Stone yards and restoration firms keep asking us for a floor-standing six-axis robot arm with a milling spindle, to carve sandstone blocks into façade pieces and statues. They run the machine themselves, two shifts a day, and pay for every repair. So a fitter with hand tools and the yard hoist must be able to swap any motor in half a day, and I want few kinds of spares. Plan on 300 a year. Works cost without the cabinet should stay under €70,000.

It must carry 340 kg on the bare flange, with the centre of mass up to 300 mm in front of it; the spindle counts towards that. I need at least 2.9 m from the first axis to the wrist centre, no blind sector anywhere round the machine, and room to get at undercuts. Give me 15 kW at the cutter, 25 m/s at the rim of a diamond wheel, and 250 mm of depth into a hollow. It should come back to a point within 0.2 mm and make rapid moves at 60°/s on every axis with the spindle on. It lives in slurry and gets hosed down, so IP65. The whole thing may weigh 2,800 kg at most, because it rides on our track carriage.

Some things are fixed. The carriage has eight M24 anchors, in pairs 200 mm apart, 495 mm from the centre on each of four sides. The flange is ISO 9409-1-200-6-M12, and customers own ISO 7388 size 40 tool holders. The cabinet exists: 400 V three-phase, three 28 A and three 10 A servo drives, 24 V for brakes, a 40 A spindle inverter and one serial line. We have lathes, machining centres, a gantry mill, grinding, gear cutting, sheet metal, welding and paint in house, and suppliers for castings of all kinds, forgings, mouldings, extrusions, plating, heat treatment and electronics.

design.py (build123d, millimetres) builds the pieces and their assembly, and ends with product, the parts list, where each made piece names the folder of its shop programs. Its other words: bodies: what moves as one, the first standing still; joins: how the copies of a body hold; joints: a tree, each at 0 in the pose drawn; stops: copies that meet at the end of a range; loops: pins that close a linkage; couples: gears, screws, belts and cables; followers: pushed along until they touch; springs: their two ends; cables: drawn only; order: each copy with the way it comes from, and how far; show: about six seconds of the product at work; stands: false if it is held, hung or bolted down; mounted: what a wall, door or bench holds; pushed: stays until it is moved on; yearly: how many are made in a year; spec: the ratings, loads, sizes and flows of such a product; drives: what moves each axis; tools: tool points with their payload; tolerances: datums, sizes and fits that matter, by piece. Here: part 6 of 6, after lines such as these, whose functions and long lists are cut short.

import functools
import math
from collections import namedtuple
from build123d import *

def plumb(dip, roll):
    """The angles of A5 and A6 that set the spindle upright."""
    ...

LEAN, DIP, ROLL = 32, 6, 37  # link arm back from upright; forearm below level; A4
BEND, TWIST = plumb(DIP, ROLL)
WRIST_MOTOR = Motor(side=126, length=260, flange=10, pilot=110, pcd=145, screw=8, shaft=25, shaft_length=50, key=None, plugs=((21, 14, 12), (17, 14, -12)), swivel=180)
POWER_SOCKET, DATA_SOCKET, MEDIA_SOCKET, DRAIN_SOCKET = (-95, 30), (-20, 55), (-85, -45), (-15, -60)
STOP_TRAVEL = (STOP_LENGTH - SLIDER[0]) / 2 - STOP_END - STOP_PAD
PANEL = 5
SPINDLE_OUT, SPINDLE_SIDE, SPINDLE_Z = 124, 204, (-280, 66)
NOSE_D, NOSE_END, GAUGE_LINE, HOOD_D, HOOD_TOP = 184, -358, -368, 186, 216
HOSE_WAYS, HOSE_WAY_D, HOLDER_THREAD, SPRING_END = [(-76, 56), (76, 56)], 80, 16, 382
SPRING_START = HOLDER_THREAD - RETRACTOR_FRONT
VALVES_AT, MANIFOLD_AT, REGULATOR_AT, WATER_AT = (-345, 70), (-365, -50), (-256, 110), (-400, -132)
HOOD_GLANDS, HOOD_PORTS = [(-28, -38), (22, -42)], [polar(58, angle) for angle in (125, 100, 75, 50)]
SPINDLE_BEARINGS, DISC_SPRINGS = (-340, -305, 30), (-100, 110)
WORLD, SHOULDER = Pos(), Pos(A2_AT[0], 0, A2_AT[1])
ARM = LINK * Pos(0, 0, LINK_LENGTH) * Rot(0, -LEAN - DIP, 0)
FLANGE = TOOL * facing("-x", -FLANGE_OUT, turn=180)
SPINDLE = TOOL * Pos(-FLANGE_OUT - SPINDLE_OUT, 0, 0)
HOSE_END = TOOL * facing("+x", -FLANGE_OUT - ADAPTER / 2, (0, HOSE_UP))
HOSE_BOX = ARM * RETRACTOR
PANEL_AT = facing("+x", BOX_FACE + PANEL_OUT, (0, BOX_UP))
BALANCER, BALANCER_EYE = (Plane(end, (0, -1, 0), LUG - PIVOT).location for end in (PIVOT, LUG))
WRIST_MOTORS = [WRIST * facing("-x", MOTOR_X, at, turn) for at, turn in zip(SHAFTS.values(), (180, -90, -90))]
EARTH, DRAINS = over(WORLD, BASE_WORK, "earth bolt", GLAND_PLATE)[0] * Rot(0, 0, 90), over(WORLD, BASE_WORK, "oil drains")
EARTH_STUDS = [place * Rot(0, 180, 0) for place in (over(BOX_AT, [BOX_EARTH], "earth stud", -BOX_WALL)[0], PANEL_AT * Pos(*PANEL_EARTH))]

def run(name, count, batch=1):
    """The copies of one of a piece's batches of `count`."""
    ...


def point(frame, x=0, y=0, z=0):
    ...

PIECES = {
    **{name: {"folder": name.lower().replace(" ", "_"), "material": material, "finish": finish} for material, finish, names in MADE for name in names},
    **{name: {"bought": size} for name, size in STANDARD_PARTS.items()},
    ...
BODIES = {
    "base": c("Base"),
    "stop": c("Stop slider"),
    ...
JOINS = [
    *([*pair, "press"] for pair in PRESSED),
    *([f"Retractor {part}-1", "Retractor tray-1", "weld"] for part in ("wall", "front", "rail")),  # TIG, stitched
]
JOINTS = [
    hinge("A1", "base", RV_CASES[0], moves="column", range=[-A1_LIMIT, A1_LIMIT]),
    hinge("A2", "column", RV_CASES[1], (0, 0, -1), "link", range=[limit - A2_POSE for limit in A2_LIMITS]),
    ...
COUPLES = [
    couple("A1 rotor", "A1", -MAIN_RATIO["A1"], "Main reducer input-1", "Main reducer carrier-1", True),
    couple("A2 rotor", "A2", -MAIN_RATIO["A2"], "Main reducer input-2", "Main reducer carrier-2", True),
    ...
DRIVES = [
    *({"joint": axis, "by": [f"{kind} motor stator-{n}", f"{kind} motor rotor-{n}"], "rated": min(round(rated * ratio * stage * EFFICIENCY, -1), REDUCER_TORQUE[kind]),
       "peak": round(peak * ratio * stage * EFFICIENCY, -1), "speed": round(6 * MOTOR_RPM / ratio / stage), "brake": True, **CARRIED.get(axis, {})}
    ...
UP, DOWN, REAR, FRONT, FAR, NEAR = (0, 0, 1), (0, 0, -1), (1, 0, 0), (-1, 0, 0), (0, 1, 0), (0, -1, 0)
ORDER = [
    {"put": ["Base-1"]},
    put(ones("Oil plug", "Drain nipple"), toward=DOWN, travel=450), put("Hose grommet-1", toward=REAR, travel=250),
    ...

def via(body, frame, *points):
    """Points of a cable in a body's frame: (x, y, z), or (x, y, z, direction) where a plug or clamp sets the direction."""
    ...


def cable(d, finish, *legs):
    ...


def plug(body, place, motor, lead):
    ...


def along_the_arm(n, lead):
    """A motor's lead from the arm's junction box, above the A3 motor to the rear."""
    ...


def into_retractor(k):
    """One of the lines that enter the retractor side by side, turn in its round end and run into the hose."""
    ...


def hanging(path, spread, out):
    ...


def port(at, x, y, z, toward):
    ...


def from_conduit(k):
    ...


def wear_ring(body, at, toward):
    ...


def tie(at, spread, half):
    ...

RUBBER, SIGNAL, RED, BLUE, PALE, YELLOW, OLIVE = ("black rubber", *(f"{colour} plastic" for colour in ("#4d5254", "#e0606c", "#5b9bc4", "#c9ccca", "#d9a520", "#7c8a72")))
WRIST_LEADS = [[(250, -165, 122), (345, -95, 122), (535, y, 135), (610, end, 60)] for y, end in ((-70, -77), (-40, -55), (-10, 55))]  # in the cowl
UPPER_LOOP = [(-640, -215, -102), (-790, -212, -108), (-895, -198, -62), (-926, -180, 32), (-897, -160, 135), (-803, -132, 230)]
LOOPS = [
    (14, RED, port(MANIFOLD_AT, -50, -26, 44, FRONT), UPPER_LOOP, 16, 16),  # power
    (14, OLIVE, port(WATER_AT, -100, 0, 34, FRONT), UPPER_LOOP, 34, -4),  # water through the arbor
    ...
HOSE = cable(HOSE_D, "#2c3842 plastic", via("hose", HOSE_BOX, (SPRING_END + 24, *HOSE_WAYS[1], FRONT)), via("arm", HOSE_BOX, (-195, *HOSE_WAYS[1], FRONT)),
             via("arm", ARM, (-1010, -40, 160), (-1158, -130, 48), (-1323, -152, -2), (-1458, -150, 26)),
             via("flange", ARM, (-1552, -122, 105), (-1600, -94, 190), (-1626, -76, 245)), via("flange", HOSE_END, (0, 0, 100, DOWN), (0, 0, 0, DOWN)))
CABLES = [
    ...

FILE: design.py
    *(cable(d, finish, along_the_arm(n, lead), via("arm", ARM, *((x, y - 11 * lead, z + 11 * (n - 2)) for x, y, z in path)), plug("arm", place, WRIST_MOTOR, lead))
      for n, (place, path) in enumerate(zip(WRIST_MOTORS, WRIST_LEADS), 1) for lead, (d, finish) in enumerate(((10, RUBBER), (7, SIGNAL)))),

    *(cable(d, finish, start, hanging(path, spread, out), into_retractor(k)) for k, (d, finish, start, path, spread, out) in enumerate(LOOPS)),
    *(cable(d, finish, start, via("arm", ARM, *bow), end) for d, finish, start, bow, end in (
        (14, RED, from_conduit(0), [(-272, -215, 228), (-262, -278, 120), (-222, -250, 10)], port(MANIFOLD_AT, 50, -26, 44, FRONT)),  # spindle power
        (12, PALE, from_conduit(1), [(-286, -208, 218), (-280, -268, 110), (-250, -245, 10)], port(MANIFOLD_AT, 50, 0, 44, FRONT)),  # cooling water, in
        (12, PALE, from_conduit(2), [(-298, -200, 205), (-300, -262, 115), (-325, -280, 15)], port(MANIFOLD_AT, 0, 26, 66, DOWN)),  # and back
        (8, RUBBER, from_conduit(3), [(-312, -180, 205), (-330, -255, 165)], port(VALVES_AT, 18, 39, 68, DOWN)),  # 24 V and bus
        (8, BLUE, from_conduit(4), [(-254, -205, 212), (-254, -246, 160)], port(REGULATOR_AT, 0, 0, 48, DOWN)),  # air
        (12, BLUE, from_conduit(5), [(-222, -190, 212), (-192, -215, 120), (-196, -212, 10), (-235, -202, -110)], port(WATER_AT, 55, 0, 34, FRONT)),  # cutting water
        (8, BLUE, port(REGULATOR_AT, 18, 0, 28, REAR), [(-208, -192, 60), (-240, -188, -8), (-305, -185, -12)], port(VALVES_AT, 20, -52, 17, FAR)),  # air to the valves
        (8, RUBBER, port(VALVES_AT, -12, 39, 52, UP), [(-385, -270, 60), (-440, -272, -80)], port(WATER_AT, -72, 0, 62, DOWN)))),  # the water valve's coil
    *(tie(at, 4, 42) for at in UPPER_LOOP[:3:2]),
    HOSE,
    *(wear_ring(*station) for station in HOSE["through"][3:9]),
    *(cable(14, PALE, via("flange", HOSE_END, (u, v, 0, DOWN)), via("flange", SPINDLE, (*end, DOWN)))
      for u, v, end in ((-8, 17, (*HOOD_GLANDS[0], HOOD_TOP + 60)), (-17, -4, (*HOOD_GLANDS[1], HOOD_TOP + 60)), (10, 8, (0, 0, HOOD_TOP + 104)))),
    cable(12, PALE, via("flange", HOSE_END, (-4, -19, 0, DOWN)), via("flange", SPINDLE, (66, -40, 320), (84, -84, 200), (86, -86, SPINDLE_Z[1], DOWN))),
    *(cable(8, PALE, via("flange", HOSE_END, (*at, 0, DOWN)), via("flange", SPINDLE, (*end, HOOD_TOP + 20, DOWN))) for at, end in zip(((8, 22), (23, 5), (20, -8), (11, -19)), HOOD_PORTS)),
    *(cable(6, "#9fb52c plastic", via("base", PANEL_AT, (POWER_SOCKET[0] - 12, POWER_SOCKET[1] + 12, PANEL - 34, DOWN), *bow), via("base", lug, (20.75, 0, 3.5, FRONT)))
      for lug, bow in zip((EARTH, *EARTH_STUDS), ([(-120, 56, -72)], [(-88, 70, -70)], [(-78, 68, -62), (-30, 78, -34)]))),  # earth
    cable(12, RUBBER, via("base", DRAINS[1], (0, 0, 25, UP)), via("base", WORLD, (50, -100, 240)),
          via("base", PANEL_AT, *((*DRAIN_SOCKET, z, UP) for z in (-350, PANEL - 34)))),  # oil drain of A1
]


def milling(a1, lean, dip, roll, turns, seconds, tilt=0, hose=0):
    """A move that keeps the running spindle plumb, or leans it sideways by tilt."""
    bend, twist = plumb(dip, roll)
    move = {"A1": a1, "A2": LEAN - lean, "A3": lean + dip - LEAN - DIP, "A4": roll - ROLL, "A5": bend - BEND, "A6": twist + tilt - TWIST, "spindle": 360 * turns, "hose": hose}
    return {"move": {joint: round(angle, 1) for joint, angle in move.items()}, "seconds": seconds}


SHOW = [
    milling(-14, -38, 14, 0, 2, 1.6),  # over the block
    milling(-14, -40, 21, 0, 4, 0.4),  # into the cut
    milling(14, -40, 21, 0, 8, 1),
    milling(14, -45, 18, 0, 9, 0.3),  # step over
    milling(-14, -45, 18, 0, 13, 1),
    milling(-14, -42, 21, -20, 15, 0.6, 25, 60),  # undercut
    milling(0, LEAN, DIP, ROLL, 17, 1.6),
]

product = {
    "name": "Six-axis heavy-payload milling robot with stone spindle",
    "yearly": 300,
    "pieces": PIECES,
    "bodies": BODIES,
    "joins": JOINS,
    "joints": JOINTS,
    "loops": [{"between": ["balancer rod", "link"], "at": point(BALANCER_EYE), "axis": [0, 1, 0]}],
    "couples": COUPLES,
    "followers": [{"joint": "stop", "between": ["Stop slider-1", "Stop dog-1"], "pushed": True}],
    "stops": [{"joint": "stop", "at": side * STOP_TRAVEL, "between": ["Stop slider-1", pad]} for side, pad in zip((-1, 1), run("Stop pad", 2))],
    "springs": [{"copy": "Retractor spring-1", "from": ["arm", point(HOSE_BOX, SPRING_START, *HOSE_WAYS[1])], "to": ["hose", point(HOSE_BOX, SPRING_END, *HOSE_WAYS[1])]},
                {"copy": "Disc spring stack-1", "from": ["spindle", point(SPINDLE, z=DISC_SPRINGS[0])], "to": ["drawbar", point(SPINDLE, z=DISC_SPRINGS[1])]}],
    "drives": DRIVES,
    "tools": [{"on": "Tool flange-1", "at": point(FLANGE), "payload_kg": 340}],  # the rating of the bare flange; the spindle as drawn uses 90 kg of it
    "cables": CABLES,
    "order": ORDER,
    "tolerances": {"together": [["Base", "Stop bracket"]]},
    "show": SHOW,
    "stands": False,
    "mounted": ["Base-1"],
    "spec": {"grams": 2375000 + 110000, "volts": 400, "ip": 65, "mates": [["Tool flange-1", "PCD 200"]]},  # the robot, and an estimate for spindle and hose package
}
